Hello,

We build portable CNC plasma and flame cutting machines and sell them by catalogue to small fabrication shops. We need a motorised torch lifter with the height controller built in, so that the torch follows warped plate without a second control box. We expect to take 1,500 a year.

It must move the torch through 100 mm, in no more than 3 seconds, and carry 3 kg including clamp arm and hose drag, up to 100 mm to one side. The torch height should stay within 1 mm of the set value, and sideways play at the torch should stay below 1 mm at full reach. It must survive being driven into the plate. Our stop circuit cuts the supply, and the torch must not sink when that happens.

The machine gives 24 V DC at up to 3 A, the commands and the divided arc voltage through a 15-way D-sub. For flame cutting, a capacitive sensing ring comes on a BNC lead. Operators set voltage, height and sensitivity on the unit, read the setting there and jog the torch up and down.

Our mounting plate takes six M6 screws, in three columns 20 mm apart and two rows 19 mm apart. The torch arm has a split clamp, 12 mm thick, for a 25 mm round bar. With the torch raised, the unit may be 260 mm high, and it may stand 90 mm out from the plate. Please keep it under 1.7 kg, because the gantry is light. It works in unheated shops, from -5 to 45 °C, among sparks and metal dust.

It should cost us no more than €140 to build. We have a general machine and sheet metal shop with an assembly bench, and regular suppliers for castings, mouldings, extrusions, forgings, springs, coatings, electronics and standard parts.

Regards,
Purchasing, cutting machines

# The design

**What the torch asks of the lifter**

The 3 kg load hangs up to 100 mm beside the lifting axis, so the guide carries 30 N × 100 mm = 3 N m at every height. With about 0.35 kg of moving parts, the weight to lift is about 34 N. The worst load is a crash: the motor drives the torch into the plate until it stalls. The drive must also hold the torch with the supply cut.

**A round ram with the screw inside it**

The arm clamps on a 25 mm round bar, so the moving member can be that bar. A carriage on a profile rail would still need a round post below the box, and its rail would need protection from the dust. A round ram passes through one round wiper.

A motor with a coupling and a separately supported screw would add about 25 mm for the coupling and 10 mm for a bearing. That makes 263 mm, over the 260 mm limit. I therefore take a stepper whose own shaft is the lead screw. It hangs inside the hollow ram, and the unit is 24 + 161 + 43 = 228 mm high with the ram up.

The ram ends 24 mm below the box. The flange takes 7 mm of that, which leaves 17 mm, or 15 mm at the upper hard stop. The 12 mm clamp fits there above the 1 mm end chamfer.

**Stopping the ram from turning**

A key in the ram would cut through the surface that the wiper and clamp need. At 12.5 mm radius, 0.05 mm of key play would also become 0.4 mm at the torch. Instead, a guide block on the ram's head runs on a separate rod 28 mm from the ram axis.

The rod stands beside the ram, not in front. In front, its 9 mm boss radius would reach 37 mm forward, while the main board's rear face lies 25.3 mm forward. The unit would grow by at least 11.7 mm, from 80.5 to over 92 mm.

The ram runs in a bronze bush 40 mm long, with 0.03 mm nominal play and an estimated 0.09 mm at the loosest fit. The rod bush is 44 mm long with at most 0.032 mm nominal play, so it holds the tilt to 0.032 / 44 either way. At full stroke the ram's end lies 121.5 mm below the ram bush, which makes 2 × 0.032 / 44 × 121.5 = 0.18 mm from side to side. The ram's own play adds 0.09 mm. Both plays also let the ram turn, by (0.09 + 0.032) / 28 × 100 = 0.44 mm at the torch. The sum is about 0.7 mm.

**Motor, screw and nut**

The screw is Tr8 with a 4 mm lead. At 600 rpm the ram moves at 40 mm/s and covers the stroke in 2.5 s. One 1.8 degree step is 0.02 mm.

Lifting takes about 72 N: 34 N of weight, 23 N of bush friction from the offset torch, 5 N at the wiper and 10 N to accelerate. Set to 1.4 A, the motor gives about 0.16 N m at that speed. At 40 percent screw efficiency, 2π × 0.16 × 0.4 / 0.004 = 100 N. A ball screw would lift more easily, but it would also run back more easily without power, and it costs more.

At standstill on fresh grease, the motor could push with about 390 N at its full 1.7 A. In a crash this would fall on one of its two 608 bearings, at about 28 percent of the static rating; a quarter is the usual limit for so small a bearing. The driver is therefore set to 1.4 A, which leaves 390 × 1.4 / 1.7 = 320 N and 23 percent. Two M3 screws hold the motor down, at 160 N each.

The bronze nut sits between ram and guide block with 0.25 mm of sideways float, so it centres itself on the screw. Four screws pass through its flange and stop it turning.

**A frame that keeps motor and guide in line**

Motor, ram guide and rod need two parallel plates joined by a mounting wall. Milling this from solid would start with 161 × 84.5 × 48 mm, or 1.76 kg of aluminium, for a part of about 0.31 kg. A die-casting tool at an estimated €25,000 would add over €8 to each of the first 3,000 pieces, and the bores would still need machining. An extrusion die costs far less, so the €140 aim settles it: a 6063 channel with 6 mm walls, sawn to width. The same frame in steel would add about 0.6 kg and break the 1.7 kg limit.

The legs carry 0.6 mm of stock outside, faced off so that motor and flange stand square. At a stall, the upper leg bends at the mounting wall with 320 N × 19 mm = 6.1 N m. Over 84.5 × 6 mm this gives about 12 MPa. Even tripled at the 0.5 mm inner corner, that is far below the 170 MPa yield of 6063-T6.

**Stops and switches**

Ramps on the guide block work two roller switches, on slotted plates that can be set. The hard stops lie 2 mm beyond them. At the top, the rod bush meets the frame; at the bottom, the block meets the ram bush. Both bushes have rims, so their press fits don't carry the stop load. The upper stop lies 28 mm beside the screw, so a stall there also puts 320 N × 28 mm = 9 N m of tilt on the guides.

**Turned and milled parts**

At 1,500 a year the round parts are turned from bar, with no special tooling. The ram is C45, ground and hard chromed against dust and spatter. Flange and block are 6061 to save mass. The guide rod is stock 5/16 inch ground shafting.

The press fits must survive the temperature range. The ram bush has at least 0.018 mm of press in its aluminium seat. At 65 °C inside the box, the seat outgrows the bronze by about 0.007 mm, so it stays tight. The rod bush keeps only 0.009 − 0.003 = 0.006 mm there, and the aluminium plug in the steel ram 0.013 − 0.006 = 0.007 mm at -5 °C. Flattened roughness can take most of that, so the grip of these two is not shown yet.

**Panel, boards and cover**

Two boards stand one behind the other at the front. The panel board holds the display, two keys and three controls. The main board holds power supply, processor, motor driver, sensing circuits and the D-sub socket. Both are fixed inside one folded 5052 cover, which also forms both sides. One sheet costs less to make and fit than separate panels.

Metal dust could reach the boards through 0.4 mm seams, 3 mm holes at the cover's corners, gaps of up to 0.5 mm round the keys and control shafts, and the 9 mm set-up window. A sponge frame round each key and control therefore fills the 6.8 mm between panel board and cover, and a flat stick-on lid shuts the window. Neutral-curing silicone closes the seams and corners. Both boards get a protective lacquer, with their contacts masked, because dust can still fall inside the frames.

The D-sub and BNC sockets face upward, away from the plate. The motor needs about 0.16 N m × 62.8 rad/s = 10 W at the shaft and 1.4² × 1.5 = 2.9 W in the copper, well inside the 72 W supply.

**Wires that don't move**

Motor and switches are fixed, so no wire flexes with the stroke. The motor lead lies in an open notch that the cover closes, so its plug need not pass through a hole. Slack loops let the cover come 60 mm forward with every plug in.

**Assembly and service**

The guide block and rod go into the frame first, then the flange from below. The ram rises through the flange into the block, and its four screws are driven through the motor's pilot hole. The motor's screw is wound into the nut. The flange is then tightened with the ram run down, so that the guides find their own line. Switches and the motor lead's grommet follow, and last the cover with both boards in it. Its seams and corners are then sealed from outside. For service, the silicone along the frame is cut and ten screws free the cover.

**Check against the brief**

- Stroke: met, 100 mm between switches.
- Time: met by calculation, 2.5 s plus 0.04 s for speeding up and slowing down at 1 m/s², against 3 s.
- Load: met by calculation, about 100 N available at 1.4 A against 72 N with the torch 100 mm aside.
- Height within 1 mm: to be tested. The step is fine enough, but the nut has about 0.2 mm of end play, and the control firmware is still to be written.
- Sideways play: to be tested. It is about 0.7 mm when new, at the height of the ram's end; a torch that hangs lower adds 0.15 mm to it for every 100 mm, and wear adds more. The buyer must still tell us how low the torch hangs.
- Crash: to be tested. The frame has margin for the stall force on the ram's axis. The motor bearing's 23 percent is too close to its limit of 25 to count as met, since the grease's friction is estimated and the rotor's momentum left out. That impact must be calculated, and the current or speed lowered if it exceeds the limit. A torch 100 mm aside also puts 320 N × 100 mm = 32 N m on the ram and its guide, and a sideways blow is not covered. Ram, guide rod and flange screws must be calculated for both, and for the 9 N m at the upper stop, before release.
- Holding without power: missed. Without friction, 34 N would turn the screw with 22 N mm, more than the motor's detent of about 18. Thread friction should bring this down to about 9 N mm on fresh grease, which the detent can hold at rest but can't stop once the screw is turning. The motor needs a spring-applied brake that holds well over 22 N mm with the supply cut. It has 260 − 228 = 32 mm of height and less than 0.2 kg to fit into, and its price counts toward the €140. Still to be worked out are which brake keeps to these limits, a rear shaft on the motor to carry it, a way in for its wires, and an output on the main board that releases it.
- Settings, display and jogging: to be tested. The controls are fitted, but they depend on the firmware.
- Supply and interfaces: met for sockets and mounting, with six M6 in columns 20 mm and rows 19 mm apart; the circuits are to be tested. The M6 screws may enter the frame by 8 mm at most.
- Size: met without the brake, 228 of 260 mm high and 80.5 of 90 mm deep over the bare control shafts. Push-on knobs are not included and may add 9.5 mm at most.
- Mass: about 1.5 kg by estimate without the brake; the total is to be checked once the brake is chosen.
- Temperature: the ram bush stays tight by calculation; the grip of rod bush and ram plug is to be worked out, and the electronics are to be tested.
- Sparks and dust: to be tested. The ram is wiped, the cover's seams, corners and set-up window are closed, and both boards are lacquered. But dust can still pass the keys and control shafts into their sponge frames and work its way into the switches and controls there, so sealed types of both must be chosen. Lid and silicone must also stand the sparks.
- Cost: not costed. The extrusion, single-sheet cover and integral motor screw serve it, but the whole unit must be priced with its brake before release.

One more point is open: the command contacts share the supply's return, so they are not isolated from it. We have to ask the buyer whether the machine allows this; if not, they need a return of their own.

The model that follows doesn't have the brake. The lifter must not be released without it, because a sinking torch could injure someone.

design.py (build123d, millimetres) builds the pieces and their assembly, and ends with product, the parts list, where each made piece names the folder of its shop programs. Its other words: bodies: what moves as one, the first standing still; joins: how the copies of a body hold; joints: a tree, each at 0 in the pose drawn; holds_by: the pair that keeps a setting, or hand, or load; stops: copies that meet at the end of a range; couples: gears, screws, belts and cables; followers: pushed along until they touch; cables: drawn only; order: each copy with the way it comes from, and how far; show: about six seconds of the product at work; stands: false if it is held, hung or bolted down; mounted: what a wall, door or bench holds; part_of: the larger machine; in_place: wound, tied or threaded where it sits; carries: the load of its use; yearly: how many are made in a year; spec: the ratings, loads, sizes and flows of such a product; lead: screwed in along its way; drives: what moves each axis; tools: tool points with their payload; unit: two parts of one bought reducer or screw; tolerances: datums, sizes and fits that matter, by piece. Part 1 of 2:

FILE: design.py
"""Torch lifter with built-in height controller, 100 mm stroke.

x points to the mounting face, y to the left as seen from the panel, z up. The ram's axis is x = y = 0.
Heights count from the underside of the box, with the ram at the top of its stroke.
"""
from math import asin, atan2, cos, degrees, hypot, radians, sin, tan

from build123d import *


# ---- Box and stroke
BOX_H, BOX_W, BOX_D = 161, 87, 71
STROKE = 100
OVERTRAVEL = 2  # from each limit switch to its hard stop
LEAD_IN, CONE_L = 0.5, 1
EDGE = 0.3
PITCH = {2: 0.4, 3: 0.5, 4: 0.7, 6: 1.0}
M3_CLEAR, M4_CLEAR = 3.4, 4.3

# ---- Cover: front, two sides and two flaps folded from one sheet
SHEET, BEND_R = 1.21, 1.25
FILM = 0.5
BACK_X = 25
FRONT_X = BACK_X - BOX_D + FILM
FLAP_GAP = 0.4
RELIEF = 0.5  # the corner reliefs reach this far past the bends

# ---- Frame: a length of extruded channel
WALL, ROOT_R = 6, 0.5
LEG_STOCK = 0.6  # faced off top and bottom, so that motor and ram flange stand square
FRAME_D = 48
FRAME_W = BOX_W - 2 * SHEET - 0.08
LIP_X = BACK_X - FRAME_D
WEB_X = BACK_X - WALL
MOUNT_HOLES = [(y, z) for z in (38, 57) for y in (-20, 0, 20)]  # six M6 to the cutting machine, whose screws may enter 8 deep
FRONT_SCREWS = [(-9.5, WALL / 2), (-9.5, BOX_H - WALL / 2)]
REAR_SCREWS = [(BACK_X - 4.5, WALL / 2), (BACK_X - WALL / 2, BOX_H / 2), (BACK_X - 4.5, BOX_H - WALL / 2)]
SIDE_TAP, SIDE_DRILL = 6, 8
# The motor lead lies in an open notch, which the cover shuts, so its plug passes no hole
NOTCH_W, GROMMET_D, GROMMET_BORE, GROMMET_LIP = 7, 10, 4, 1.2
GROMMET_Y = FRAME_W / 2 - GROMMET_D / 2
SLEEVE_D, SLEEVE_L, TIE_W = 5.6, 4, 2.5  # a tie draws the grommet's sleeve onto the lead and takes any pull
WEB_TAP, WEB_DRILL = 4.35, 5.1  # blind M3 inside the web
BOND_AT = (-37, 26)  # the frame's own earth screw

# ---- Motor: NEMA 17, whose shaft is the lead screw
MOTOR_W, MOTOR_L = 42.3, 43
MOTOR_BOLTS, MOTOR_PILOT, MOTOR_PILOT_H = 31, 22, 2
MOTOR_HOLES = [(x * MOTOR_BOLTS / 2, y * MOTOR_BOLTS / 2) for x, y in ((1, 1), (-1, 1), (-1, -1), (1, -1))]
# Two corners hold the motor's own tie screws; the other two are plain, for screws from above into the frame
TIE_HOLES, THROUGH_HOLES = MOTOR_HOLES[1::2], MOTOR_HOLES[::2]
MOTOR_CLEAR, MOTOR_SCREW_L = 3.2, 45
CAP_D, STACK_D, CAP_BEVEL = 54, 50, 1
FRONT_CAP_H, REAR_CAP_H, CAP_LIP = 8, 9, 1.5
STACK_H = MOTOR_L - FRONT_CAP_H - REAR_CAP_H
TIE_SINK = 2.5
ROTOR_D, YOKE_D, POLE_W = 25.8, 37, 3.6
SHAFT_D, SHAFT_SHOULDER_D, ROTOR_END_PLAY = 8, 11, 0.1
MOTOR_BEARING_D, MOTOR_BEARING_W, CAP_FLOOR = 22, 7, 1.5
MOTOR_BEARING_Z = (CAP_FLOOR, MOTOR_L - CAP_FLOOR - MOTOR_BEARING_W)

# ---- Lead screw Tr8 x 4 (P2), from the motor's face, and its flanged nut
SCREW_D, SCREW_ROOT, SCREW_LEAD, SCREW_L = 8, 5.5, 4, 135
NUT_D, NUT_L, NUT_FLANGE_D, NUT_FLANGE_H, NUT_BOSS_H, NUT_PCD = 10.2, 10, 22, 3.5, 1.5, 16
NUT_HOLES = [(NUT_PCD / 2 * cos(radians(a)), NUT_PCD / 2 * sin(radians(a))) for a in range(45, 360, 90)]
# The nut floats between ram and guide block: it centres itself on the screw, and four screws through its flange keep it from turning
NUT_FLOAT, NUT_END_PLAY = 0.25, 0.2  # the screws, tightened to 1.3 N m, draw the block's web part way into this end play
NUT_BOLT_HOLE, NUT_SEAT = 3 + 2 * NUT_FLOAT, NUT_D + 2 * NUT_FLOAT

# ---- Ram
RAM_D, RAM_OUT, RAM_CHAMFER = 25, 24, 1
RAM_PLAY = 0.06  # 0.03 once it is chromed
RAM_TOP = 141.5
RAM_L = RAM_OUT + RAM_TOP
RAM_BORE, RAM_HEAD, RAM_TAP, RAM_DRILL = 19, 16, 7, 9
PLUG_D, PLUG_H, PLUG_PRESS = 20, 5, 0.055
PLUG_BORE, PLUG_FLOOR, PLUG_RELIEF_D, PLUG_RELIEF_H = 18, 1.2, 19.9, 2  # only its thin skirt grips, so the ground ram keeps its size

# ---- Guide block with the cam for the limit switches
BLOCK_H, BLOCK_R, BLOCK_BOSS_R = 12, 15, 9
BLOCK_SKIRT, BLOCK_SINK, BLOCK_POCKET = 2, 2.5, NUT_FLANGE_D + 2 * NUT_FLOAT
BLOCK_Z = RAM_TOP - BLOCK_SKIRT
NUT_ROOM = BLOCK_SKIRT + NUT_END_PLAY + NUT_FLANGE_H
NUT_Z = RAM_TOP + NUT_END_PLAY
# Above the recess for the nut's boss the web closes in round the lead screw, so that the four screw heads bear all round
BLOCK_BORE, BOSS_PLAY = 8.8, 0.3
BOSS_ROOM = NUT_ROOM + NUT_BOSS_H + BOSS_PLAY
CAM_X, CAM_Y = 10.3, 13
CAM_CORNER_R, CAM_ROOT_R = 0.5, 9
RAMP_DEPTH, RAMP_ANGLE = 2.5, 30
RAMP_L = RAMP_DEPTH / tan(radians(RAMP_ANGLE))

# ---- Guide rod, its bush and its collar
ROD_Y = -28
ROD_D = 7.938  # 5/16 inch ground shafting for an 8 mm rod
ROD_SEAT, ROD_SINK = 7.95, 0.5
ROD_SPIGOT, ROD_SPIGOT_L, ROD_PLAY = 6.4, 3.5, 0.03
ROD_NECK_D, ROD_NECK_W, ROD_TAP, ROD_DRILL = 6, 0.8, 12, 14
ROD_Z = WALL - ROD_SPIGOT_L
ROD_L = BOX_H - ROD_SINK - ROD_Z
COLLAR_D, COLLAR_OUT = 7, 3
COLLAR_RIM_D, COLLAR_RIM_H, COLLAR_RECESS, COLLAR_SINK = 10.5, 1.8, 11, 2
ROD_BUSH_BORE = 7.97  # closes to 7.955 where it is pressed in
ROD_BUSH_L, ROD_BUSH_SEAT, ROD_BUSH_PRESS, ROD_BUSH_TAIL_D, ROD_BUSH_RIM_D = 44, 12, 0.045, 11.8, 14
ROD_BUSH_TOP = BOX_H - WALL - OVERTRAVEL  # the upper hard stop
ROD_BUSH_RIM_H = ROD_BUSH_TOP - BLOCK_Z - BLOCK_H
ROD_BUSH_TAIL_L = ROD_BUSH_L - ROD_BUSH_RIM_H - BLOCK_H

# ---- Ram flange, its bush and its wiper
FLANGE_D, FLANGE_H = 48, 7
FLAP_NOTCH_D = FLANGE_D + 2 * FLAP_GAP  # the cover's bottom flap is cut back round the flange
FLANGE_SEAT, FLANGE_PLAY, FLANGE_NECK_D, FLANGE_PCD = 34, 0.08, 33.5, 40  # the pressed bush swells the spigot by 0.04 at most
FLANGE_HOLES = [(FLANGE_PCD / 2 * cos(radians(a)), FLANGE_PCD / 2 * sin(radians(a))) for a in (60, 180, 300)]
FLANGE_SINK_D, FLANGE_SINK, FLANGE_MOUTH, FLANGE_LIP = 6, 3.5, 25.6, 1.5
BUSH_SEAT, BUSH_PRESS, BUSH_RIM_D, BUSH_RIM_H = 29, 0.06, 31.5, 1.5
BUSH_BORE = RAM_D + 0.03  # closes to 25 as it is pressed in
WIPER_H, WIPER_BORE = 3, 24.6  # oiled felt that bears lightly
BUSH_TOP = BLOCK_Z - STROKE - OVERTRAVEL  # the lower hard stop
FLANGE_TOP = BUSH_TOP - BUSH_RIM_H
WIPER_Z = FLANGE_LIP - FLANGE_H
BUSH_L = BUSH_TOP - WIPER_Z - WIPER_H

# ---- Limit switches, each on a slotted plate that is set until it clicks at the end of the stroke
SWITCH_L, SWITCH_W, SWITCH_HOLES = 19.8, 6.4, 9.5
SWITCH_SCREWS = [(side * SWITCH_HOLES / 2, 0) for side in (1, -1)]
PLATE_L, PLATE_W, PLATE_T, PLATE_R, PLATE_AT = 38, 12, 3.42, 2, (-10, -3)
SLOT_W, SLOT_TRAVEL = 3.5, 2
PLATE_SLOTS = [(x, PLATE_AT[1]) for x in (-14.5, -23.5)]
SWITCH_COM, SWITCH_NO, SWITCH_NC, SWITCH_TAG = -8, 0.7, 8, 6.4
LEVER_PIVOT, LEVER_L, LEVER_RISE, LEVER_SWING, ROLLER_R = (-8.5, 8.2), 13.5, 3.4, 10, 2.4
SWITCH_X = WEB_X - PLATE_T - SWITCH_W / 2
SWITCH_Y = CAM_Y + LEVER_PIVOT[1] + LEVER_RISE + ROLLER_R
UPPER_SWITCH_Z = BLOCK_Z + BLOCK_H - RAMP_L + OVERTRAVEL - LEVER_L - LEVER_PIVOT[0]
LOWER_SWITCH_Z = BUSH_TOP + RAMP_L + LEVER_L + LEVER_PIVOT[0]
PLATE_SCREWS = [(SWITCH_Y - v, z + way * u) for z, way in ((UPPER_SWITCH_Z, 1), (LOWER_SWITCH_Z, -1)) for u, v in PLATE_SLOTS]
# At the top of the stroke the upper roller stands on the ramp, at the tripping point.
RAMP_REACH = (LEVER_RISE + ROLLER_R) * cos(radians(RAMP_ANGLE)) - (LEVER_L - OVERTRAVEL) * sin(radians(RAMP_ANGLE)) - ROLLER_R
LEVER_TRIP = degrees(asin(RAMP_REACH / hypot(LEVER_L, LEVER_RISE)) - atan2(LEVER_RISE, LEVER_L)) + RAMP_ANGLE

# ---- Control panel, as (right, up)
OVERLAY_W, OVERLAY_H, OVERLAY_R = 81, 156, 2
DISPLAY_AT = (0, 128)
FILTER_W, FILTER_H, WINDOW_R, FILTER_PLAY = 31, 17, 1.5, 0.3
WINDOW_W, WINDOW_H = 25, 14.8
KEYS_AT = [(-21.5, 107 - 23 * k) for k in range(2)]
KEY_W, KEY_HOLE, KEY_H = 12, 12.8, 9.2
KEY_BODY_H, KEY_TRAVEL = 3.5, 0.3
POTS_AT = [(19, 106 - 24.5 * k) for k in range(3)]
POT_SHAFT_D, POT_SHAFT_H, POT_HOLE, POT_SWING = 6, 18, 7, 150  # bare 18-tooth shafts, which take push-on knobs
POT_SETTINGS = (30, -30, 90)  # each slot's angle, clockwise from upright
# Sponge frames between panel board and cover keep dust at the keys and controls; a control's body reaches further down than up
FOAM_W, FOAM_OPENING = 19, 15
FOAM_AT = [*KEYS_AT, *[(u, v - 1.25) for u, v in POTS_AT]]
TICKS, TICK_R0, TICK_R1, TICK_W, TICK_DEPTH = range(-POT_SWING, POT_SWING + 1, 60), 7.5, 10, 0.15, 0.3

# ---- Sockets in the top flap
DSUB_Y, DSUB_POSTS, DSUB_OUT = 17.5, 33.3, 4.5  # DA-15 to IEC 60807-3
DSUB_CUT_W, DSUB_CUT_H, DSUB_CUT_R, DSUB_POST_HOLE, DSUB_RISE = 27.2, 10, 3, 3.1, 6.3
POST_THREAD, POST_PITCH, POST_L, POST_CLEAR = 2.85, 0.635, 5, 3.6  # 4-40 UNC
BNC_AT, BNC_D, BNC_H, BNC_COLLAR_D, BNC_COLLAR_H = (-31, -24), 9.6, 13.5, 12.5, 5  # IEC 61169-8
BNC_THREAD, BNC_PITCH, BNC_THREAD_L, BNC_HOLE, BNC_TAIL = 9.5, 0.794, 8, 9.7, 12  # 3/8-32 UNEF
BNC_FLAT, BNC_HOLE_FLAT = 8.7, 8.85  # the standard D-hole keeps it from turning
BNC_NUT_H, TAG_T, TAG_REACH = 2.4, 0.5, 10
SETUP_AT, SETUP_WINDOW = (-34, -11), 9
LID_L, LID_W = 16, 12  # sticks down round the set-up window, clear of the BNC socket

# ---- Boards
BOARD_T, BOARD_W, BOARD_R, BOARD_HOLE = 1.6, 78, 2, 3.2
BOARD_POSTS = [(u, v) for v in (72, 124) for u in (-35, 35)]
STANDOFF_D, STANDOFF_L, SPACER_L, SPACER_THREAD = 4.2, 8, 9, 6
PANEL_BOARD_X = FRONT_X + STANDOFF_L + BOARD_T
MAIN_BOARD_X = PANEL_BOARD_X + SPACER_L
PANEL_BOARD_OUTLINE = [(-BOARD_W / 2, 39), (BOARD_W / 2, 39), (BOARD_W / 2, 138), (-BOARD_W / 2, 138)]
MAIN_BOARD_OUTLINE = [(-BOARD_W / 2, 55), (BOARD_W / 2, 55), (BOARD_W / 2, 158), (-15.5, 158), (-15.5, 137), (-BOARD_W / 2, 137)]
DSUB_X = MAIN_BOARD_X - DSUB_RISE
EARTH_AT, EARTH_STUD_D, TOOTHED_T = (27, 20), 3, 0.4
LUG_T, LUG_L, LUG_BARREL, LUG_AXIS = 0.8, 12, 3.2, 1.8
# JST series: pitch, length past the end pins, the two sides, socket height, mated height, hole
XH = (2.5, 2.45, (-3.4, 2.35), 7, 9.8, 0.95)
PH = (2.0, 1.95, (-2.8, 1.7), 6, 8, 0.75)
LINK_WAYS = 9
# On the main board, as (left, up); the panel board's socket as (right, up)
MOTOR_PLUG_AT, LIMIT_PLUG_AT, LINK_PLUG_AT, RING_PLUG_AT, EARTH_PLUG_AT = (24, 119), (32, 82), (27, 61), (-24, 131), (-33, 61)
PANEL_PLUG_AT = (-LINK_PLUG_AT[0], 45)
DRIVER_AT, DRIVER_H, SETUP_Z = (24, 103), 1.1, 152
# Legs, as (x, y, hole)
DSUB_LEGS = [(2.77 * (k - 3.5), -10.94, 1) for k in range(8)] + [(2.77 * (k - 3), -8.1, 1) for k in range(7)] + [(side * DSUB_POSTS / 2, -9.52, 3.2) for side in (-1, 1)]
SETUP_LEGS = [(x, y, 0.8) for x in (-1.27, 1.27) for y in (-3.81, 3.81)]
DISPLAY_LEGS = [(side * 2.54 * (k - 2.5), -side * 5.08, 0.8) for side in (1, -1) for k in range(6)]
KEY_LEGS = [(x, y, 1.3) for x in (-6.25, 6.25) for y in (-2.5, 2.5)]
POT_LEGS = [(x, -7.5, 1) for x in (-2.5, 0, 2.5)] + [(x, -0.5, 1.9) for x in (-4.4, 4.4)]

# ---- Wire saddles and service loops
SADDLE_BASE, SADDLE_W, SADDLE_H, SADDLE_WALL = 10, 7, 10, 1.2
LIMIT_SADDLE_AT, BOND_SADDLE_X = (37, 96), -15
MOTOR_LANE_Y, MOTOR_LANE_Z, MOTOR_LOOP_Z, LIMIT_LOOP_Z = 28, (143, 130), 90, (48, 51, 125)
COVER_DRAW = 60  # the loops let the cover come this far off with every plug in


# ---- Sketches and cutters that several pieces share
def half_section(*corners):
    """The section of a turned piece, from (diameter, height) corners."""
    with BuildSketch(Plane.XZ) as section:
        Polygon(*[(d / 2, z) for d, z in corners], align=None)
    return section.sketch


def disc(d, z=0, bore=0):
    with BuildSketch(Plane.XY.offset(z)) as face:
        Circle(d / 2)
        if bore:
            Circle(bore / 2, mode=Mode.SUBTRACT)
    return face.sketch


def discs(d, centres, z=0):
    with BuildSketch(Plane.XY.offset(z)) as faces:
        with Locations(*centres):
            Circle(d / 2)
    return faces.sketch


def hexagon(across_flats, z=0):
    with BuildSketch(Plane.XY.offset(z)) as face:
        RegularPolygon(across_flats / 2, 6, major_radius=False)
    return face.sketch


def d_shape(width, height, r, z=0):
    """A D-sub outline: flanks at 10 degrees, the wide side toward +y."""
    with BuildSketch(Plane.XY.offset(z)) as face:
        Trapezoid(width - 2 * r, height - 2 * r, 80, rotation=180)
        offset(amount=r)
    return face.sketch


def flatted(d, across, z=0):
    """A circle with one flat, toward +x."""
    with BuildSketch(Plane.XY.offset(z)) as face:
        Circle(d / 2)
        with Locations((across - d / 2, 0)):
            Rectangle(d, d, align=(Align.MIN, Align.CENTER), mode=Mode.SUBTRACT)
    return face.sketch


def u_shape(width, reach, z=0):
    """Round about the origin, and square at y = reach."""
    with BuildSketch(Plane.XY.offset(z)) as face:
        Circle(width / 2)
        Rectangle(width, reach, align=(Align.CENTER, Align.MIN))
    return face.sketch


def leg_sections(legs):
    with BuildSketch() as faces:
        for x, y, hole in legs:
            with Locations((x, y)):
                Circle((hole - 0.3) / 2)
    return faces.sketch


def tapped_hole(d, tapped, drilled):
    """The room that a blind tapped hole takes, below z = 0."""
    with BuildPart() as hole:
        extrude(disc(d), -tapped)
        extrude(disc(d - PITCH[d]), -drilled)
    return hole.part


def cross_recess(span, depth):
    with BuildPart() as recess:
        with BuildSketch():
            Rectangle(span, span / 4)
            Rectangle(span / 4, span)
            RegularPolygon(span / 3, 4)
        extrude(amount=-depth)
        revolve(half_section((0, 0), (span * 1.05, 0), (span * 0.4, -depth), (0, -depth)), Axis.Z, mode=Mode.INTERSECT)
    return recess.part


def jst_legs(series, ways):
    return [(series[0] * (k - (ways - 1) / 2), 0, series[5]) for k in range(ways)]


def facing_front(x):
    """Panel coordinates at that depth: right, up, and out toward the operator."""
    return Plane((x, 0, 0), x_dir=(0, -1, 0), z_dir=(-1, 0, 0))


def side_places(points, width):
    return [Plane((x, side * width / 2, z), x_dir=(1, 0, 0), z_dir=(0, side, 0)).location for side in (-1, 1) for x, z in points]


STANDING = (Align.CENTER, Align.CENTER, Align.MIN)
HANGING = (Align.CENTER, Align.CENTER, Align.MAX)


# ---- Made pieces
def channel_section():
    with BuildSketch(Plane.XZ) as channel:
        with Locations((LIP_X, BOX_H / 2)):
            Rectangle(FRAME_D, BOX_H + 2 * LEG_STOCK, align=(Align.MIN, Align.CENTER))
            Rectangle(FRAME_D - WALL, BOX_H - 2 * WALL, align=(Align.MIN, Align.CENTER), mode=Mode.SUBTRACT)
        fillet(channel.vertices(), ROOT_R)
    return channel.sketch


def make_frame():
    with BuildPart() as frame:
        extrude(channel_section(), FRAME_W / 2, both=True)
        Box(2 * FRAME_D, BOX_W, BOX_H, align=STANDING, mode=Mode.INTERSECT)
        # Top: NEMA 17 pilot and its four M3, so that either diagonal serves; guide rod; motor lead
        for d, centres in ((MOTOR_PILOT, [(0, 0)]), (3, MOTOR_HOLES), (ROD_SEAT, [(0, ROD_Y)])):
            extrude(discs(d, centres, BOX_H), -WALL, mode=Mode.SUBTRACT)
        extrude(Pos(0, GROMMET_Y) * u_shape(NOTCH_W, GROMMET_D, BOX_H), -WALL, mode=Mode.SUBTRACT)
        # Bottom: ram flange and its screws, guide rod
        for d, centres, depth in ((FLANGE_SEAT, [(0, 0)], WALL), (3, FLANGE_HOLES, WALL), (ROD_SPIGOT, [(0, ROD_Y)], WALL), (COLLAR_RECESS, [(0, ROD_Y)], COLLAR_SINK)):
            extrude(discs(d, centres), depth, mode=Mode.SUBTRACT)
        mouths = [(MOTOR_PILOT, BOX_H), (ROD_SEAT, BOX_H), (FLANGE_SEAT, 0)]
        circles = frame.edges().filter_by(GeomType.CIRCLE)
        chamfer([e for e in circles if (round(2 * e.radius, 2), round(e.arc_center.Z)) in mouths], EDGE)
        with Locations(*side_places(FRONT_SCREWS + REAR_SCREWS, FRAME_W)):
            add(tapped_hole(3, SIDE_TAP, SIDE_DRILL), mode=Mode.SUBTRACT)
        extrude(Plane.YZ * discs(6, MOUNT_HOLES, WEB_X), WALL, mode=Mode.SUBTRACT)
        with Locations(facing_front(WEB_X)), Locations(*[(-y, z) for y, z in (*PLATE_SCREWS, BOND_AT)]):
            add(tapped_hole(3, WEB_TAP, WEB_DRILL), mode=Mode.SUBTRACT)
    return frame.part


def panel_cutouts():
    with BuildSketch() as cuts:
        with Locations(DISPLAY_AT):
            RectangleRounded(WINDOW_W, WINDOW_H, LEAD_IN)
        with Locations(*KEYS_AT):
            RectangleRounded(KEY_HOLE, KEY_HOLE, WINDOW_R)
        add(discs(POT_HOLE, POTS_AT))
        add(discs(STANDOFF_D, BOARD_POSTS))
        add(discs(EARTH_STUD_D, [EARTH_AT]))
    return cuts.sketch


def flap_cutouts():
    with BuildSketch() as cuts:
        with Locations((DSUB_X, DSUB_Y)):
            add(d_shape(DSUB_CUT_W, DSUB_CUT_H, DSUB_CUT_R), rotation=90)
            with GridLocations(0, DSUB_POSTS, 1, 2):
                Circle(POST_CLEAR / 2)
        with Locations(SETUP_AT):
            RectangleRounded(SETUP_WINDOW, SETUP_WINDOW, LEAD_IN)
        with Locations(BNC_AT):
            add(flatted(BNC_HOLE, BNC_HOLE_FLAT))
    return cuts.sketch


def make_cover():
    outer_r = BEND_R + SHEET
    from_front = (Align.MIN, Align.CENTER)
    with BuildPart() as cover:
        # Front and sides
        with BuildSketch() as plan:
            with Locations((FRONT_X, 0)):
                Rectangle(BACK_X - FRONT_X, BOX_W, align=from_front)
            fillet(plan.vertices().group_by(Axis.X)[0], outer_r)
            with Locations((FRONT_X + SHEET, 0)):
                RectangleRounded(2 * BOX_D, BOX_W - 2 * SHEET, BEND_R, align=from_front, mode=Mode.SUBTRACT)
        extrude(amount=BOX_H)
        with Locations((FRONT_X, 0, 0), (FRONT_X, 0, BOX_H)):
            Box(2 * outer_r, BOX_W, 2 * outer_r, mode=Mode.SUBTRACT)
        # Top and bottom flaps
        with BuildSketch(Plane.XZ) as flaps:
            with Locations((FRONT_X, BOX_H / 2)):
                Rectangle(LIP_X - FLAP_GAP - FRONT_X, BOX_H, align=from_front)
            fillet(flaps.vertices().group_by(Axis.X)[0], outer_r)
            with Locations((FRONT_X + SHEET, BOX_H / 2)):
                RectangleRounded(BOX_D, BOX_H - 2 * SHEET, BEND_R, align=from_front, mode=Mode.SUBTRACT)
                Rectangle(BOX_D, BOX_H - 2 * outer_r, mode=Mode.SUBTRACT)
        extrude(amount=BOX_W / 2 - SHEET - FLAP_GAP, both=True)
        with Locations(*[(FRONT_X, side * BOX_W / 2, z) for side in (-1, 1) for z in (0, BOX_H)]):
            Box(*[2 * (outer_r + RELIEF)] * 3, mode=Mode.SUBTRACT)
        extrude(facing_front(FRONT_X) * panel_cutouts(), -SHEET, mode=Mode.SUBTRACT)
        extrude(Plane.XY.offset(BOX_H) * flap_cutouts(), -SHEET, mode=Mode.SUBTRACT)
        extrude(disc(FLAP_NOTCH_D), SHEET, mode=Mode.SUBTRACT)
        extrude(Plane.XZ * discs(M3_CLEAR, FRONT_SCREWS + REAR_SCREWS), BOX_W, both=True, mode=Mode.SUBTRACT)
    return cover.part


def overlay_outline():
    with BuildSketch() as outline:
        with Locations((0, BOX_H / 2)):
            RectangleRounded(OVERLAY_W, OVERLAY_H, OVERLAY_R)
        with Locations(DISPLAY_AT):
            RectangleRounded(FILTER_W + FILTER_PLAY, FILTER_H + FILTER_PLAY, WINDOW_R, mode=Mode.SUBTRACT)
        with Locations(*KEYS_AT):
            RectangleRounded(KEY_HOLE, KEY_HOLE, WINDOW_R, mode=Mode.SUBTRACT)
        add(discs(POT_HOLE, POTS_AT), mode=Mode.SUBTRACT)
    return outline.sketch


def make_overlay():
    with BuildPart() as overlay:
        extrude(overlay_outline(), FILM)
        with BuildSketch(Plane.XY.offset(FILM)):
            with Locations(*POTS_AT), Locations(*[Rot(0, 0, a) for a in TICKS]), Locations((0, (TICK_R0 + TICK_R1) / 2)):
                Rectangle(TICK_W, TICK_R1 - TICK_R0)
        extrude(amount=-TICK_DEPTH, mode=Mode.SUBTRACT)
    return overlay.part


def make_display_filter():
    with BuildPart() as pane:
        with BuildSketch():
            RectangleRounded(FILTER_W, FILTER_H, WINDOW_R)
        extrude(amount=FILM)
    return pane.part


def make_ram():
    with BuildPart() as ram:
        extrude(disc(RAM_D - RAM_PLAY), RAM_L)
        chamfer(ram.edges().sort_by(Axis.Z)[0], RAM_CHAMFER)
        # Plug seat, drilled hollow with its 140 degree point, room for the nut
        point = (RAM_BORE - NUT_SEAT) / 2 * tan(radians(20))
        revolve(half_section((0, 0), (PLUG_D + 2 * EDGE, 0), (PLUG_D, EDGE), (PLUG_D, PLUG_H), (RAM_BORE, PLUG_H), (RAM_BORE, RAM_L - RAM_HEAD),
                             (NUT_SEAT, RAM_L - RAM_HEAD + point), (NUT_SEAT, RAM_L), (0, RAM_L)), Axis.Z, mode=Mode.SUBTRACT)
        chamfer(ram.edges().group_by(Axis.Z)[-1], EDGE)
        with Locations((0, 0, RAM_L)), Locations(*NUT_HOLES):
            add(tapped_hole(3, RAM_TAP, RAM_DRILL), mode=Mode.SUBTRACT)
    return ram.part


def make_ram_plug():
    with BuildPart() as plug:
        extrude(disc(PLUG_RELIEF_D), PLUG_RELIEF_H)
        extrude(disc(PLUG_D + PLUG_PRESS, PLUG_RELIEF_H), PLUG_H - PLUG_RELIEF_H)
        chamfer(plug.edges().sort_by(Axis.Z)[-1], EDGE)
        extrude(disc(PLUG_BORE, PLUG_FLOOR), PLUG_H, mode=Mode.SUBTRACT)
    return plug.part


def block_outline():
    lean = asin((BLOCK_R - BLOCK_BOSS_R) / -ROD_Y)
    hub = (BLOCK_R * cos(lean), -BLOCK_R * sin(lean))
    boss = (BLOCK_BOSS_R * cos(lean), ROD_Y - BLOCK_BOSS_R * sin(lean))
    cam = (hub[0] + (CAM_Y - hub[1]) * tan(lean), CAM_Y)
    with BuildSketch() as outline:
        Circle(BLOCK_R)
        with Locations((0, ROD_Y)):
            Circle(BLOCK_BOSS_R)
        Polygon(cam, (0, CAM_Y), (-hub[0], hub[1]), (-boss[0], boss[1]), boss, align=None)
        fillet(outline.vertices().group_by(Axis.Y)[-1].sort_by(Axis.X)[0], CAM_ROOT_R)
        fillet(outline.vertices().group_by(Axis.X)[-1], CAM_CORNER_R)
    return outline.sketch


def make_guide_block():
    with BuildPart() as block:
        extrude(block_outline(), BLOCK_H)
        extrude(discs(ROD_BUSH_SEAT, [(0, ROD_Y)]), BLOCK_H, mode=Mode.SUBTRACT)
        chamfer(block.edges(Select.LAST).sort_by(Axis.Z)[-1], EDGE)
        revolve(half_section((0, 0), (RAM_D + 2 * EDGE, 0), (RAM_D, EDGE), (RAM_D, BLOCK_SKIRT), (0, BLOCK_SKIRT)), Axis.Z, mode=Mode.SUBTRACT)
        # Room for the nut's flange and boss below, and for the screw heads above
        extrude(disc(BLOCK_POCKET), NUT_ROOM, mode=Mode.SUBTRACT)
        extrude(disc(BLOCK_POCKET, BLOCK_H), -BLOCK_SINK, mode=Mode.SUBTRACT)
        extrude(disc(NUT_SEAT), BOSS_ROOM, mode=Mode.SUBTRACT)
        extrude(disc(BLOCK_BORE), BLOCK_H, mode=Mode.SUBTRACT)
        extrude(discs(M3_CLEAR, NUT_HOLES), BLOCK_H, mode=Mode.SUBTRACT)
        # The two ramps, each running out in a cone
        for z, inward in ((0, RAMP_L), (BLOCK_H, -RAMP_L)):
            with BuildSketch(Plane.YZ.offset(CAM_X), mode=Mode.PRIVATE) as ramp:
                Polygon((CAM_Y - RAMP_DEPTH, z), (CAM_Y + LEAD_IN, z), (CAM_Y + LEAD_IN, z + inward * (1 + LEAD_IN / RAMP_DEPTH)), align=None)
            extrude(ramp.sketch, BLOCK_R, dir=(1, 0, 0), mode=Mode.SUBTRACT)
            revolve(ramp.sketch, Axis((CAM_X, CAM_Y + LEAD_IN, 0), (0, 0, -1)), 90, mode=Mode.SUBTRACT)
    return block.part


def make_rod_bush():
    seat, under_rim = ROD_BUSH_SEAT + ROD_BUSH_PRESS, ROD_BUSH_TAIL_L + BLOCK_H
    with BuildPart() as bush:
        revolve(half_section((0, 0), (ROD_BUSH_TAIL_D, 0), (ROD_BUSH_TAIL_D, ROD_BUSH_TAIL_L - CONE_L), (seat, ROD_BUSH_TAIL_L), (seat, under_rim), (0, under_rim)), Axis.Z)
        extrude(disc(ROD_BUSH_RIM_D, under_rim), ROD_BUSH_RIM_H)
        extrude(disc(ROD_BUSH_BORE), ROD_BUSH_L, mode=Mode.SUBTRACT)
        rims = bush.edges().group_by(Axis.Z)
        chamfer(rims[0] + rims[-1], LEAD_IN)
    return bush.part


def make_guide_rod():
    with BuildPart() as rod:
        extrude(disc(ROD_SPIGOT - ROD_PLAY), ROD_SPIGOT_L - ROD_NECK_W)
        extrude(disc(ROD_NECK_D), ROD_SPIGOT_L)
        extrude(disc(ROD_D, ROD_SPIGOT_L), ROD_L - ROD_SPIGOT_L)
        rims = rod.edges().group_by(Axis.Z)
        chamfer(rims[0] + rims[-1], EDGE)
        add(tapped_hole(4, ROD_TAP, ROD_DRILL), rotation=(180, 0, 0), mode=Mode.SUBTRACT)
    return rod.part


def make_rod_collar():
    with BuildPart() as collar:
        extrude(disc(COLLAR_RIM_D, bore=M4_CLEAR), COLLAR_RIM_H)
        extrude(disc(COLLAR_D, bore=M4_CLEAR), COLLAR_SINK + COLLAR_OUT)
    return collar.part


def make_ram_flange():
    spigot = FLANGE_SEAT - FLANGE_PLAY
    with BuildPart() as flange:
        extrude(disc(FLANGE_D, bore=FLANGE_MOUTH), -FLANGE_H)
        # The spigot, its lead-in, and the neck that carries the bush up into the box
        revolve(half_section((0, 0), (spigot, 0), (spigot, WALL), (FLANGE_NECK_D, WALL + CONE_L), (FLANGE_NECK_D, FLANGE_TOP), (0, FLANGE_TOP)), Axis.Z)
        extrude(disc(BUSH_SEAT, WIPER_Z), FLANGE_TOP - WIPER_Z, mode=Mode.SUBTRACT)
        rims = flange.edges().group_by(Axis.Z)
        chamfer([rims[0].sort_by(SortBy.RADIUS)[-1], *rims[-1]], LEAD_IN)
        with Locations(*[Location((x, y, -FLANGE_H), (180, 0, 0)) for x, y in FLANGE_HOLES]):
            CounterBoreHole(M3_CLEAR / 2, FLANGE_SINK_D / 2, FLANGE_SINK)
    return flange.part


def make_ram_bush():
    with BuildPart() as bush:
        extrude(disc(BUSH_SEAT + BUSH_PRESS, bore=BUSH_BORE), BUSH_L)
        extrude(disc(BUSH_RIM_D, BUSH_L, BUSH_BORE), -BUSH_RIM_H)
        rims = bush.edges().group_by(Axis.Z)
        chamfer([*rims[0], rims[-1].sort_by(SortBy.RADIUS)[0]], LEAD_IN)
    return bush.part


def make_wiper():
    with BuildPart() as wiper:
        extrude(disc(BUSH_SEAT, bore=WIPER_BORE), WIPER_H)
    return wiper.part


def switch_plate_blank():
    with BuildSketch() as blank:
        with Locations(PLATE_AT):
            RectangleRounded(PLATE_L, PLATE_W, PLATE_R)
        with Locations(*PLATE_SLOTS):
            SlotCenterToCenter(SLOT_TRAVEL, SLOT_W, rotation=90, mode=Mode.SUBTRACT)
    return blank.sketch


def make_switch_plate():
    with BuildPart() as plate:
        extrude(switch_plate_blank(), PLATE_T)
        extrude(discs(2, SWITCH_SCREWS), PLATE_T, mode=Mode.SUBTRACT)
    return plate.part


def board_outline(corners):
    with BuildSketch() as outline:
        Polygon(*corners, align=None)
        fillet(outline.vertices(), BOARD_R)
    return outline.sketch


def bare_board(corners, parts):
    with BuildPart() as board:
        with BuildSketch():
            add(board_outline(corners))
            add(discs(BOARD_HOLE, BOARD_POSTS), mode=Mode.SUBTRACT)
            for (u, v), legs in parts:
                for hole in {leg[2] for leg in legs}:
                    add(discs(hole, [(u + x, v + y) for x, y, d in legs if d == hole]), mode=Mode.SUBTRACT)
        extrude(amount=BOARD_T)
    return board.part


def make_main_board():
    return bare_board(MAIN_BOARD_OUTLINE, [
        ((DSUB_Y, BOX_H - SHEET), DSUB_LEGS), ((SETUP_AT[1], SETUP_Z), SETUP_LEGS), (MOTOR_PLUG_AT, jst_legs(XH, 4)), (LIMIT_PLUG_AT, jst_legs(XH, 3)),
        (EARTH_PLUG_AT, jst_legs(XH, 2)), (RING_PLUG_AT, jst_legs(PH, 2)), (LINK_PLUG_AT, jst_legs(PH, LINK_WAYS))])


def make_panel_board():
    return bare_board(PANEL_BOARD_OUTLINE, [
        (DISPLAY_AT, DISPLAY_LEGS), (PANEL_PLUG_AT, jst_legs(PH, LINK_WAYS)), *[(at, KEY_LEGS) for at in KEYS_AT], *[(at, POT_LEGS) for at in POTS_AT]])


# ---- Stepper motor
def motor_outline(corner_d):
    with BuildSketch() as outline:
        Rectangle(MOTOR_W, MOTOR_W)
        Circle(corner_d / 2, mode=Mode.INTERSECT)
    return outline.sketch


def motor_cap(height):
    """An end cap on its outer face, with the bearing seat, room for the coils, and lips that centre the stack."""
    with BuildPart() as cap:
        extrude(motor_outline(CAP_D), height + CAP_LIP)
        revolve(half_section((CAP_D - 2 * CAP_BEVEL, 0), (CAP_D + 1, 0), (CAP_D + 1, CAP_BEVEL + 0.5)), Axis.Z, mode=Mode.SUBTRACT)
        extrude(disc(STACK_D, height), CAP_LIP, mode=Mode.SUBTRACT)
        extrude(disc(YOKE_D, 3, MOTOR_BEARING_D + 4), height, mode=Mode.SUBTRACT)
        extrude(disc(MOTOR_BEARING_D, CAP_FLOOR), height, mode=Mode.SUBTRACT)
    return cap.part


def make_motor_front_cap():
    with BuildPart() as cap:
        add(motor_cap(FRONT_CAP_H))
        extrude(disc(MOTOR_PILOT - 0.03), -MOTOR_PILOT_H)
        extrude(disc(SHAFT_D + 5), FRONT_CAP_H, both=True, mode=Mode.SUBTRACT)
        extrude(discs(3, TIE_HOLES), FRONT_CAP_H, mode=Mode.SUBTRACT)
        extrude(discs(MOTOR_CLEAR, THROUGH_HOLES), FRONT_CAP_H, mode=Mode.SUBTRACT)
    return cap.part


def make_motor_rear_cap():
    with BuildPart() as cap:
        add(motor_cap(REAR_CAP_H))
        extrude(disc(SHAFT_D + 5, CAP_FLOOR), -0.5, mode=Mode.SUBTRACT)
        extrude(discs(MOTOR_CLEAR, MOTOR_HOLES), REAR_CAP_H, mode=Mode.SUBTRACT)
        extrude(discs(6.2, MOTOR_HOLES), TIE_SINK, mode=Mode.SUBTRACT)
    return cap.part


def make_motor_stator():
    with BuildPart() as stator:
        with BuildSketch():
            add(motor_outline(STACK_D))
            add(discs(MOTOR_CLEAR, MOTOR_HOLES), mode=Mode.SUBTRACT)
            Circle(YOKE_D / 2, mode=Mode.SUBTRACT)
            with PolarLocations(ROTOR_D / 2, 8):
                Rectangle(6, POLE_W, align=(Align.MIN, Align.CENTER))
                Rectangle(2.2, 8.4)
            Circle(ROTOR_D / 2 + 0.1, mode=Mode.SUBTRACT)
        extrude(amount=STACK_H)
    return stator.part


def make_motor_winding():
    """Eight coils, joined by the ring of their end connections."""
    with BuildPart() as coil:
        with BuildSketch(Plane.YZ.offset(ROTOR_D / 2 + 1.3)):
            RectangleRounded(POLE_W + 6, STACK_H + 6, 3)
            Rectangle(POLE_W, STACK_H, mode=Mode.SUBTRACT)
        extrude(amount=3.4)
    with BuildPart() as winding:
        with PolarLocations(0, 8):
            add(coil.part)
        extrude(disc(ROTOR_D + 8, STACK_H / 2 + 2.5, ROTOR_D + 5), 1.5)
    return winding.part


def make_motor_rotor():
    half, hub = (STACK_H - 4) / 2, MOTOR_BEARING_Z[0] + MOTOR_BEARING_W
    with BuildPart() as rotor:
        # The hub between the two bearings, then two rotor halves with the disc magnet between them
        extrude(disc(SHAFT_SHOULDER_D, hub), MOTOR_BEARING_Z[1] - ROTOR_END_PLAY - hub)
        extrude(disc(ROTOR_D, FRONT_CAP_H + 1), half)
        extrude(disc(ROTOR_D - 3, FRONT_CAP_H + 1 + half), 2)
        extrude(disc(ROTOR_D, FRONT_CAP_H + 3 + half), half)
        extrude(disc(SHAFT_D), MOTOR_L, mode=Mode.SUBTRACT)
    return rotor.part


def make_ring(d, bore, height):
    with BuildPart() as ring:
        extrude(disc(d, bore=bore), height)
    return ring.part


# ---- Lead screw set
def make_lead_screw():
    """Its plain end is the motor's shaft; z = 0 is the motor's face."""
    foot = -SCREW_L
    leads = SCREW_L // SCREW_LEAD
    flank = (SCREW_D + SCREW_ROOT) / 2
    one_start = [(SCREW_D, -33), (SCREW_D, 0), (SCREW_D, 33), (flank, 48), (SCREW_ROOT, 63), (SCREW_ROOT, 90), (SCREW_ROOT, 117), (flank, 132), (SCREW_D, 147)]
    with BuildPart() as screw:
        with BuildLine():
            for k in range(leads):
                Helix(SCREW_LEAD, SCREW_LEAD, SCREW_D / 2, center=(0, 0, foot + k * SCREW_LEAD))
        with BuildSketch(Plane.XY.offset(foot)):
            with BuildLine():
                for start in (0, 180):
                    rim = [(d / 2 * cos(radians(start + a)), d / 2 * sin(radians(start + a))) for d, a in one_start]
                    for k in range(0, 8, 2):
                        ThreePointArc(*rim[k:k + 3])
            make_face()
        sweep(is_frenet=True, clean=False)
        extrude(disc(SCREW_D - 1), foot + leads * SCREW_LEAD, clean=False)
        extrude(disc(SHAFT_D), MOTOR_L - CAP_FLOOR, clean=False)
    return screw.part


def make_lead_nut():
    with BuildPart() as nut:
        extrude(disc(NUT_FLANGE_D, bore=SCREW_D + 0.1), NUT_FLANGE_H)
        extrude(disc(NUT_D, -NUT_L, SCREW_D + 0.1), NUT_L + NUT_FLANGE_H + NUT_BOSS_H)
        chamfer(nut.edges().group_by(Axis.Z)[0], EDGE)
        extrude(discs(NUT_BOLT_HOLE, NUT_HOLES), NUT_FLANGE_H, mode=Mode.SUBTRACT)
    return nut.part


# ---- Switches, controls and sockets
def make_limit_switch():
    with BuildPart() as switch:
        with BuildSketch():
            with Locations((0, 2.2)):
                RectangleRounded(SWITCH_L, 10.2, 0.5)
            with GridLocations(SWITCH_HOLES, 0, 2, 1):
                Circle(2.35 / 2, mode=Mode.SUBTRACT)
        extrude(amount=SWITCH_W / 2, both=True)
        with Locations(*[(x, -SWITCH_TAG) for x in (SWITCH_COM, SWITCH_NO, SWITCH_NC)]):
            Box(0.5, 4, 3, align=(Align.CENTER, Align.MIN, Align.CENTER))
        with Locations(LEVER_PIVOT), Locations((0, 0, -2.5), (0, 0, 2.5)):
            Box(2.4, 2.4, 1.2)
            Cylinder(0.55, 1.2, mode=Mode.SUBTRACT)
        with Locations((-2.5, 7.3)):
            Box(1.4, 1.2, 2.8)
    return switch.part


def make_limit_lever():
    with BuildPart() as lever:
        Cylinder(0.5, 6)
        Box(LEVER_L + 1.5, 0.3, 3.6, align=(Align.MIN, Align.CENTER, Align.CENTER))
        with Locations((LEVER_L, 0, -1.65), (LEVER_L, 0, 1.65)):
            Box(3, LEVER_RISE + 1, 0.3, align=(Align.CENTER, Align.MIN, Align.CENTER))
        with Locations((LEVER_L, LEVER_RISE)):
            Cylinder(ROLLER_R, 3)
    return lever.part


def make_pot():
    with BuildPart() as pot:
        with Locations((0, -0.5)):
            Box(9.8, 12, 5, align=STANDING)
        with Locations((0, -7)):
            Box(7, 2, 1.5, align=STANDING)
        extrude(disc(8.5), 6.2)
        extrude(disc(POT_SHAFT_D + 0.1, 2), 5, mode=Mode.SUBTRACT)
        extrude(leg_sections(POT_LEGS), -3)
    return pot.part


def make_pot_shaft():
    with BuildPart() as shaft:
        extrude(disc(POT_SHAFT_D, 2), POT_SHAFT_H - 2)
        chamfer(shaft.edges().sort_by(Axis.Z)[-1], LEAD_IN)
        with BuildSketch(Plane.XY.offset(POT_SHAFT_H)):
            with PolarLocations(POT_SHAFT_D / 2, 18):
                RegularPolygon(0.3, 4)
        extrude(amount=-7, mode=Mode.SUBTRACT)
        with Locations((0, 0, POT_SHAFT_H)):
            Box(1, POT_SHAFT_D + 1, 1.5, align=HANGING, mode=Mode.SUBTRACT)
    return shaft.part


def make_key_switch():
    with BuildPart() as switch:
        Box(KEY_W, KEY_W, KEY_BODY_H, align=STANDING)
        with Locations(*[leg[:2] for leg in KEY_LEGS]):
            Box(1.2, 1.2, 1.5, align=STANDING)
        extrude(disc(7.1, 1.5 - KEY_TRAVEL), KEY_BODY_H, mode=Mode.SUBTRACT)
        extrude(leg_sections(KEY_LEGS), -3)
    return switch.part


def make_key_cap():
    with BuildPart() as cap:
        with BuildSketch(Plane.XY.offset(KEY_H)):
            RectangleRounded(KEY_W, KEY_W, WINDOW_R)
        extrude(amount=-3.5)
        fillet(cap.edges().group_by(Axis.Z)[-1], 0.4)
        extrude(disc(7, 1.5), KEY_H - 3)
    return cap.part


def make_display():
    with BuildPart() as display:
        Box(22.5, 14, 7.2, align=STANDING)
        with BuildSketch(Plane.XY.offset(7.2)):
            with GridLocations(7.5, 0, 3, 1):
                with GridLocations(0, 4.2, 1, 3):
                    Rectangle(3.2, 0.8)
                with GridLocations(4.2, 4.2, 2, 2):
                    Rectangle(0.8, 3.2)
        extrude(amount=-0.2, mode=Mode.SUBTRACT)
        extrude(leg_sections(DISPLAY_LEGS), -3)
    return display.part


def make_setup_switch():
    with BuildPart() as switch:
        Box(6.6, 10.8, 9.6, align=STANDING)
        with Locations((-1.27, 6.3, 7), (1.27, 6.3, 7)):
            Box(1.5, 2.4, 1.8)
        extrude(leg_sections(SETUP_LEGS), -3)
    return switch.part


def make_dsub_shell():
    with BuildPart() as shell:
        with BuildSketch():
            RectangleRounded(39.2, 12.5, 1)
            with GridLocations(DSUB_POSTS, 0, 2, 1):
                Circle(DSUB_POST_HOLE / 2, mode=Mode.SUBTRACT)
        extrude(amount=-0.4)
        extrude(d_shape(24.7, 7.9, 2.5), SHEET + DSUB_OUT)
        extrude(d_shape(23.9, 7.1, 2.1), 10, both=True, mode=Mode.SUBTRACT)
    return shell.part


def make_dsub_insert():
    with BuildPart() as insert:
        with Locations((0, 0, -0.4)):
            Box(39.2, 2 * DSUB_RISE, 4, align=HANGING)
            Box(25, 2 * DSUB_RISE, 12.3, align=HANGING)
            with Locations((0, 1.25 - DSUB_RISE)):
                Box(39.2, 2.5, 12.3, align=HANGING)
            with GridLocations(DSUB_POSTS, 0, 2, 1):
                Cylinder(POST_THREAD / 2, 4, align=HANGING, mode=Mode.SUBTRACT)
        extrude(d_shape(23.9, 7.1, 2.1, -0.4), SHEET + DSUB_OUT + 0.4)
        contacts = [(x, 1.42 if k < 8 else -1.42) for k, (x, _, _) in enumerate(DSUB_LEGS[:15])]
        extrude(discs(1.2, contacts, SHEET + DSUB_OUT), -5, mode=Mode.SUBTRACT)
        extrude(Plane.XZ.offset(DSUB_RISE) * leg_sections(DSUB_LEGS), 3)
    return insert.part


def make_bnc_socket():
    with BuildPart() as bnc:
        extrude(disc(BNC_D), BNC_H)
        extrude(disc(BNC_COLLAR_D), BNC_COLLAR_H)
        extrude(disc(BNC_THREAD), -BNC_THREAD_L)
        chamfer(bnc.edges().group_by(Axis.Z)[0], EDGE)
        with Locations((BNC_FLAT - BNC_THREAD / 2, 0)):
            Box(BNC_THREAD, BNC_THREAD, BNC_THREAD_L, align=(Align.MIN, Align.CENTER, Align.MAX), mode=Mode.SUBTRACT)
        extrude(Plane.YZ * discs(2, [(0, BNC_H - 4)]), 5.5, both=True)
        extrude(disc(8.3, BNC_H), -8.5, mode=Mode.SUBTRACT)
        Hole(3)
    return bnc.part


def make_bnc_insert():
    with BuildPart() as insert:
        extrude(disc(6, -BNC_THREAD_L), BNC_THREAD_L + BNC_H - 8.5)
        extrude(disc(4.7), BNC_H - 2.8)
        extrude(disc(1.8), -BNC_TAIL)
        extrude(disc(1.4, BNC_H), -8, mode=Mode.SUBTRACT)
    return insert.part


def make_lug(d, bore, reach, thickness, barrel=0):
    """A ring with its tongue toward +y, and a crimp barrel if it has one."""
    with BuildPart() as lug:
        with BuildSketch():
            Circle(d / 2)
            Rectangle(3, reach, align=(Align.CENTER, Align.MIN))
            Circle(bore / 2, mode=Mode.SUBTRACT)
        extrude(amount=thickness)
        if barrel:
            extrude(Plane.XZ * discs(barrel, [(0, LUG_AXIS)], -reach), 5)
    return lug.part


def jst_outline(series, ways, inset, z=0):
    pitch, end, (near, far) = series[:3]
    with BuildSketch(Plane.XY.offset(z)) as outline:
        with Locations((0, (near + far) / 2)):
            Rectangle(pitch * (ways - 1) + 2 * (end - inset), far - near - 2 * inset)
        with Locations((0, far)):
            Rectangle(3 - 2 * inset, 1.5, align=(Align.CENTER, Align.MAX))  # the key
    return outline.sketch


def make_socket(series, ways):
    with BuildPart() as socket:
        extrude(jst_outline(series, ways, 0), series[3])
        extrude(jst_outline(series, ways, 0.6, 1.8), series[3], mode=Mode.SUBTRACT)
        extrude(leg_sections(jst_legs(series, ways)), -3)
    return socket.part


def make_plug(series, ways):
    with BuildPart() as plug:
        extrude(jst_outline(series, ways, 0.6, 1.8), series[4] - 1.8)
        extrude(jst_outline(series, ways, 0.1, series[4]), -0.8)
    return plug.part


def make_driver_chip():
    with BuildPart() as chip:
        Box(4.4, 9.7, DRIVER_H, align=STANDING)
        with GridLocations(0, 0.65, 1, 14):
            Box(6.4, 0.25, 0.3, align=STANDING)
    return chip.part

def make_heat_sink():
    with BuildPart() as sink:
        Box(9, 9, 1.2, align=STANDING)
        with GridLocations(2.05, 0, 5, 1):
            Box(0.8, 9, 5, align=STANDING)
    return sink.part


def make_grommet():
    with BuildPart() as grommet:
        extrude(u_shape(NOTCH_W, GROMMET_D / 2), WALL)
        for z in (-GROMMET_LIP, WALL):
            extrude(u_shape(GROMMET_D, GROMMET_D / 2, z), GROMMET_LIP)
        fillet(grommet.edges().group_by(Axis.Z)[-1], 0.6)
        extrude(disc(SLEEVE_D, -GROMMET_LIP), -SLEEVE_L)
        Hole(GROMMET_BORE / 2)
    return grommet.part


def make_foam_frame():
    """As squeezed between panel board and cover."""
    with BuildPart() as foam:
        with BuildSketch():
            Rectangle(FOAM_W, FOAM_W)
            Rectangle(FOAM_OPENING, FOAM_OPENING, mode=Mode.SUBTRACT)
        extrude(amount=STANDOFF_L - SHEET)
    return foam.part


def make_setup_lid():
    with BuildPart() as lid:
        with BuildSketch():
            RectangleRounded(LID_L, LID_W, WINDOW_R)
        extrude(amount=FILM)
    return lid.part


def make_saddle():
    """The wires pass along x."""
    with BuildPart() as saddle:
        with BuildSketch(Plane.YZ), Locations((0, SADDLE_H / 2)):
            RectangleRounded(SADDLE_W, SADDLE_H, 2)
            RectangleRounded(SADDLE_W - 2 * SADDLE_WALL, SADDLE_H - 2 * SADDLE_WALL, 0.8, mode=Mode.SUBTRACT)
        extrude(amount=1.5, both=True)
        Box(SADDLE_BASE, SADDLE_BASE, 1, align=STANDING)
        with Locations((0, 0, SADDLE_H)):
            Box(SADDLE_BASE, 0.4, 2 * SADDLE_WALL, align=HANGING, mode=Mode.SUBTRACT)
    return saddle.part


def make_cable_tie():
    with BuildPart() as tie:
        extrude(disc(SLEEVE_D + 2, bore=SLEEVE_D), -TIE_W)
        with Locations((-SLEEVE_D / 2 - 2.4, 0, 0)):
            Box(4.2, 3.6, 4.4, align=HANGING)
    return tie.part


# ---- Fasteners
def shank_section(d, length):
    return half_section((0, 0), (0, -length), (0.76 * d, -length), (d, 0.12 * d - length), (d, 0))


def make_cap_screw(d, length, head_d, head_h, key):
    with BuildPart() as screw:
        extrude(disc(head_d), head_h)
        chamfer(screw.edges().sort_by(Axis.Z)[-1], d / 10)
        revolve(shank_section(d, length), Axis.Z)
        extrude(hexagon(key, head_h), -0.55 * d, mode=Mode.SUBTRACT)
    return screw.part


def make_pan_screw(d, length, head_d, head_h, washer_d=0):
    with BuildPart() as screw:
        extrude(disc(head_d), head_h)
        fillet(screw.edges().sort_by(Axis.Z)[-1], head_h / 2)
        if washer_d:
            extrude(disc(washer_d), 0.5)
        revolve(shank_section(d, length), Axis.Z)
        with Locations((0, 0, head_h)):
            add(cross_recess(d, d / 2), mode=Mode.SUBTRACT)
    return screw.part


def make_sems_screw(d, length, head_d, head_h, washer_d, plain, spring):
    """A pan head screw with captive spring and plain washers, on the face of the plain one."""
    with BuildPart() as screw:
        with Locations((0, 0, plain + spring)):
            add(make_pan_screw(d, length, head_d, head_h))
        extrude(disc(head_d - 0.2, plain), spring)
        extrude(disc(washer_d), plain)
    return screw.part


def make_pin(d, length):
    with BuildPart() as pin:
        extrude(disc(d), length)
        chamfer(pin.edges().filter_by(GeomType.CIRCLE), d / 10)
    return pin.part


def make_nut(across_flats, d, height):
    with BuildPart() as nut:
        extrude(hexagon(across_flats), height)
        Hole(d / 2)
    return nut.part


def make_hex_post(across_flats, height, d, male, female):
    with BuildPart() as post:
        extrude(hexagon(across_flats), height)
        revolve(shank_section(d, male), Axis.Z)
        extrude(disc(d, height), -female, mode=Mode.SUBTRACT)
    return post.part


# ---- Places
BOX = Pos(0, 0, RAM_OUT)
TOP = BOX * Pos(0, 0, BOX_H)
FLIP = Rot(0, 180, 0)
PANEL = BOX * facing_front(FRONT_X).location
PANEL_BOARD = BOX * facing_front(PANEL_BOARD_X).location
MAIN_BOARD = BOX * Plane.YZ.offset(MAIN_BOARD_X).location
GROMMET = TOP * Pos(0, GROMMET_Y, -WALL)
TIE = GROMMET * Pos(0, 0, -GROMMET_LIP - (SLEEVE_L - TIE_W) / 2)
DSUB = TOP * Pos(DSUB_X, DSUB_Y, -SHEET) * Rot(0, 0, 90)
UNDER_BNC = TOP * Pos(*BNC_AT, -SHEET) * Rot(180, 0, 0)
EARTH = PANEL * Pos(*EARTH_AT) * FLIP
PANEL_PLUG = PANEL_BOARD * Pos(*PANEL_PLUG_AT) * Rot(180, 0, 0)
UPPER_SWITCH = BOX * Plane((SWITCH_X, SWITCH_Y, UPPER_SWITCH_Z), x_dir=(0, 0, 1), z_dir=(1, 0, 0)).location
LOWER_SWITCH = BOX * Plane((SWITCH_X, SWITCH_Y, LOWER_SWITCH_Z), x_dir=(0, 0, -1), z_dir=(-1, 0, 0)).location
BOND = BOX * Pos(WEB_X, *BOND_AT) * Rot(0, -90, 90)
UP, DOWN, FORE, AFT, LEFT, RIGHT = [0, 0, 1], [0, 0, -1], [-1, 0, 0], [1, 0, 0], [0, 1, 0], [0, -1, 0]


def on_main(at):
    return MAIN_BOARD * Pos(*at, BOARD_T)


def on_panel(at):
    return PANEL_BOARD * Pos(*at, BOARD_T)


def on_web(y, z, height=0):
    return BOX * Pos(WEB_X - height, y, z) * Rot(0, -90, 0)


def point(place, x=0, y=0, z=0):
    return [round(v, 3) for v in (place * Pos(x, y, z)).position]


if __name__ == "__main__":
    motor_bearing = make_ring(MOTOR_BEARING_D, SHAFT_D + 0.02, MOTOR_BEARING_W)
    tie_screw, motor_screw = (make_pan_screw(3, length, 5.6, 2.4) for length in (MOTOR_L - TIE_SINK - 2.5, MOTOR_SCREW_L))
    limit_switch, limit_lever = make_limit_switch(), make_limit_lever()
    pot, pot_shaft, key_switch, key_cap = make_pot(), make_pot_shaft(), make_key_switch(), make_key_cap()
    link_socket, link_plug = make_socket(PH, LINK_WAYS), make_plug(PH, LINK_WAYS)
    nut_screw, flange_screw = (make_cap_screw(3, length, 5.5, 3, 2.5) for length in (12, 8))
    front_screw, rear_screw = make_pan_screw(3, 6, 5.4, 2, washer_d=7), make_cap_screw(3, 6, 5.5, 2, 2)
    board_screw, switch_screw = make_pan_screw(3, 6, 5.6, 2.4), make_sems_screw(2, 10, 3.5, 1.3, 4.3, 0.3, 0.5)
    plate_screw, earth_screw = (make_sems_screw(3, length, 5.5, 2, 7, 0.5, 0.7) for length in (8, 6))
    switch_plate, saddle, foam_frame = make_switch_plate(), make_saddle(), make_foam_frame()
    toothed_washer, earth_lug = make_ring(6, 3.2, TOOTHED_T), make_lug(6, 3.2, LUG_L, LUG_T, LUG_BARREL)
    standoff = make_ring(STANDOFF_D, 3, STANDOFF_L)
    spacer, jack_post = make_hex_post(5.5, SPACER_L, 3, SPACER_THREAD, SPACER_THREAD), make_hex_post(4.75, DSUB_OUT, POST_THREAD, POST_L, 3.8)
    assembly = Compound(children=[
        BOX * make_frame(),  # Frame-1
        BOX * make_cover(),  # Cover-1
        PANEL * make_overlay(),  # Overlay-1
        PANEL * Pos(*DISPLAY_AT) * make_display_filter(),  # Display filter-1
        TOP * Pos(*SETUP_AT) * make_setup_lid(),  # Setup lid-1
        *[BOX * place * front_screw for place in side_places(FRONT_SCREWS, BOX_W)],  # Front cover screw
        *[BOX * place * rear_screw for place in side_places(REAR_SCREWS, BOX_W)],  # Rear cover screw
        TOP * make_motor_front_cap(),  # Motor front cap-1
        TOP * Pos(0, 0, FRONT_CAP_H) * make_motor_stator(),  # Motor stator-1
        TOP * Pos(0, 0, MOTOR_L) * FLIP * make_motor_rear_cap(),  # Motor rear cap-1
        TOP * make_motor_rotor(),  # Motor rotor-1
        TOP * Pos(0, 0, FRONT_CAP_H + STACK_H / 2) * make_motor_winding(),  # Motor winding-1
        *[TOP * Pos(0, 0, z) * motor_bearing for z in MOTOR_BEARING_Z],  # Motor bearing
        *[TOP * Pos(x, y, MOTOR_L - TIE_SINK) * tie_screw for x, y in TIE_HOLES],  # Motor tie screw
        *[TOP * Pos(x, y, MOTOR_L - TIE_SINK) * motor_screw for x, y in THROUGH_HOLES],  # Motor screw
        GROMMET * make_grommet(),  # Grommet-1
        TIE * make_cable_tie(),  # Cable tie-1
        TOP * make_lead_screw(),  # Lead screw-1
        BOX * Pos(0, 0, NUT_Z) * make_lead_nut(),  # Lead nut-1
        *[BOX * Pos(x, y, BLOCK_Z + BLOCK_H - BLOCK_SINK) * nut_screw for x, y in NUT_HOLES],  # Nut screw
        BOX * Pos(0, 0, BLOCK_Z) * make_guide_block(),  # Guide block-1
        BOX * Pos(0, ROD_Y, ROD_BUSH_TOP - ROD_BUSH_L) * make_rod_bush(),  # Rod bush-1
        BOX * Pos(0, 0, -RAM_OUT) * make_ram(),  # Ram-1
        BOX * Pos(0, 0, -RAM_OUT) * make_ram_plug(),  # Ram plug-1
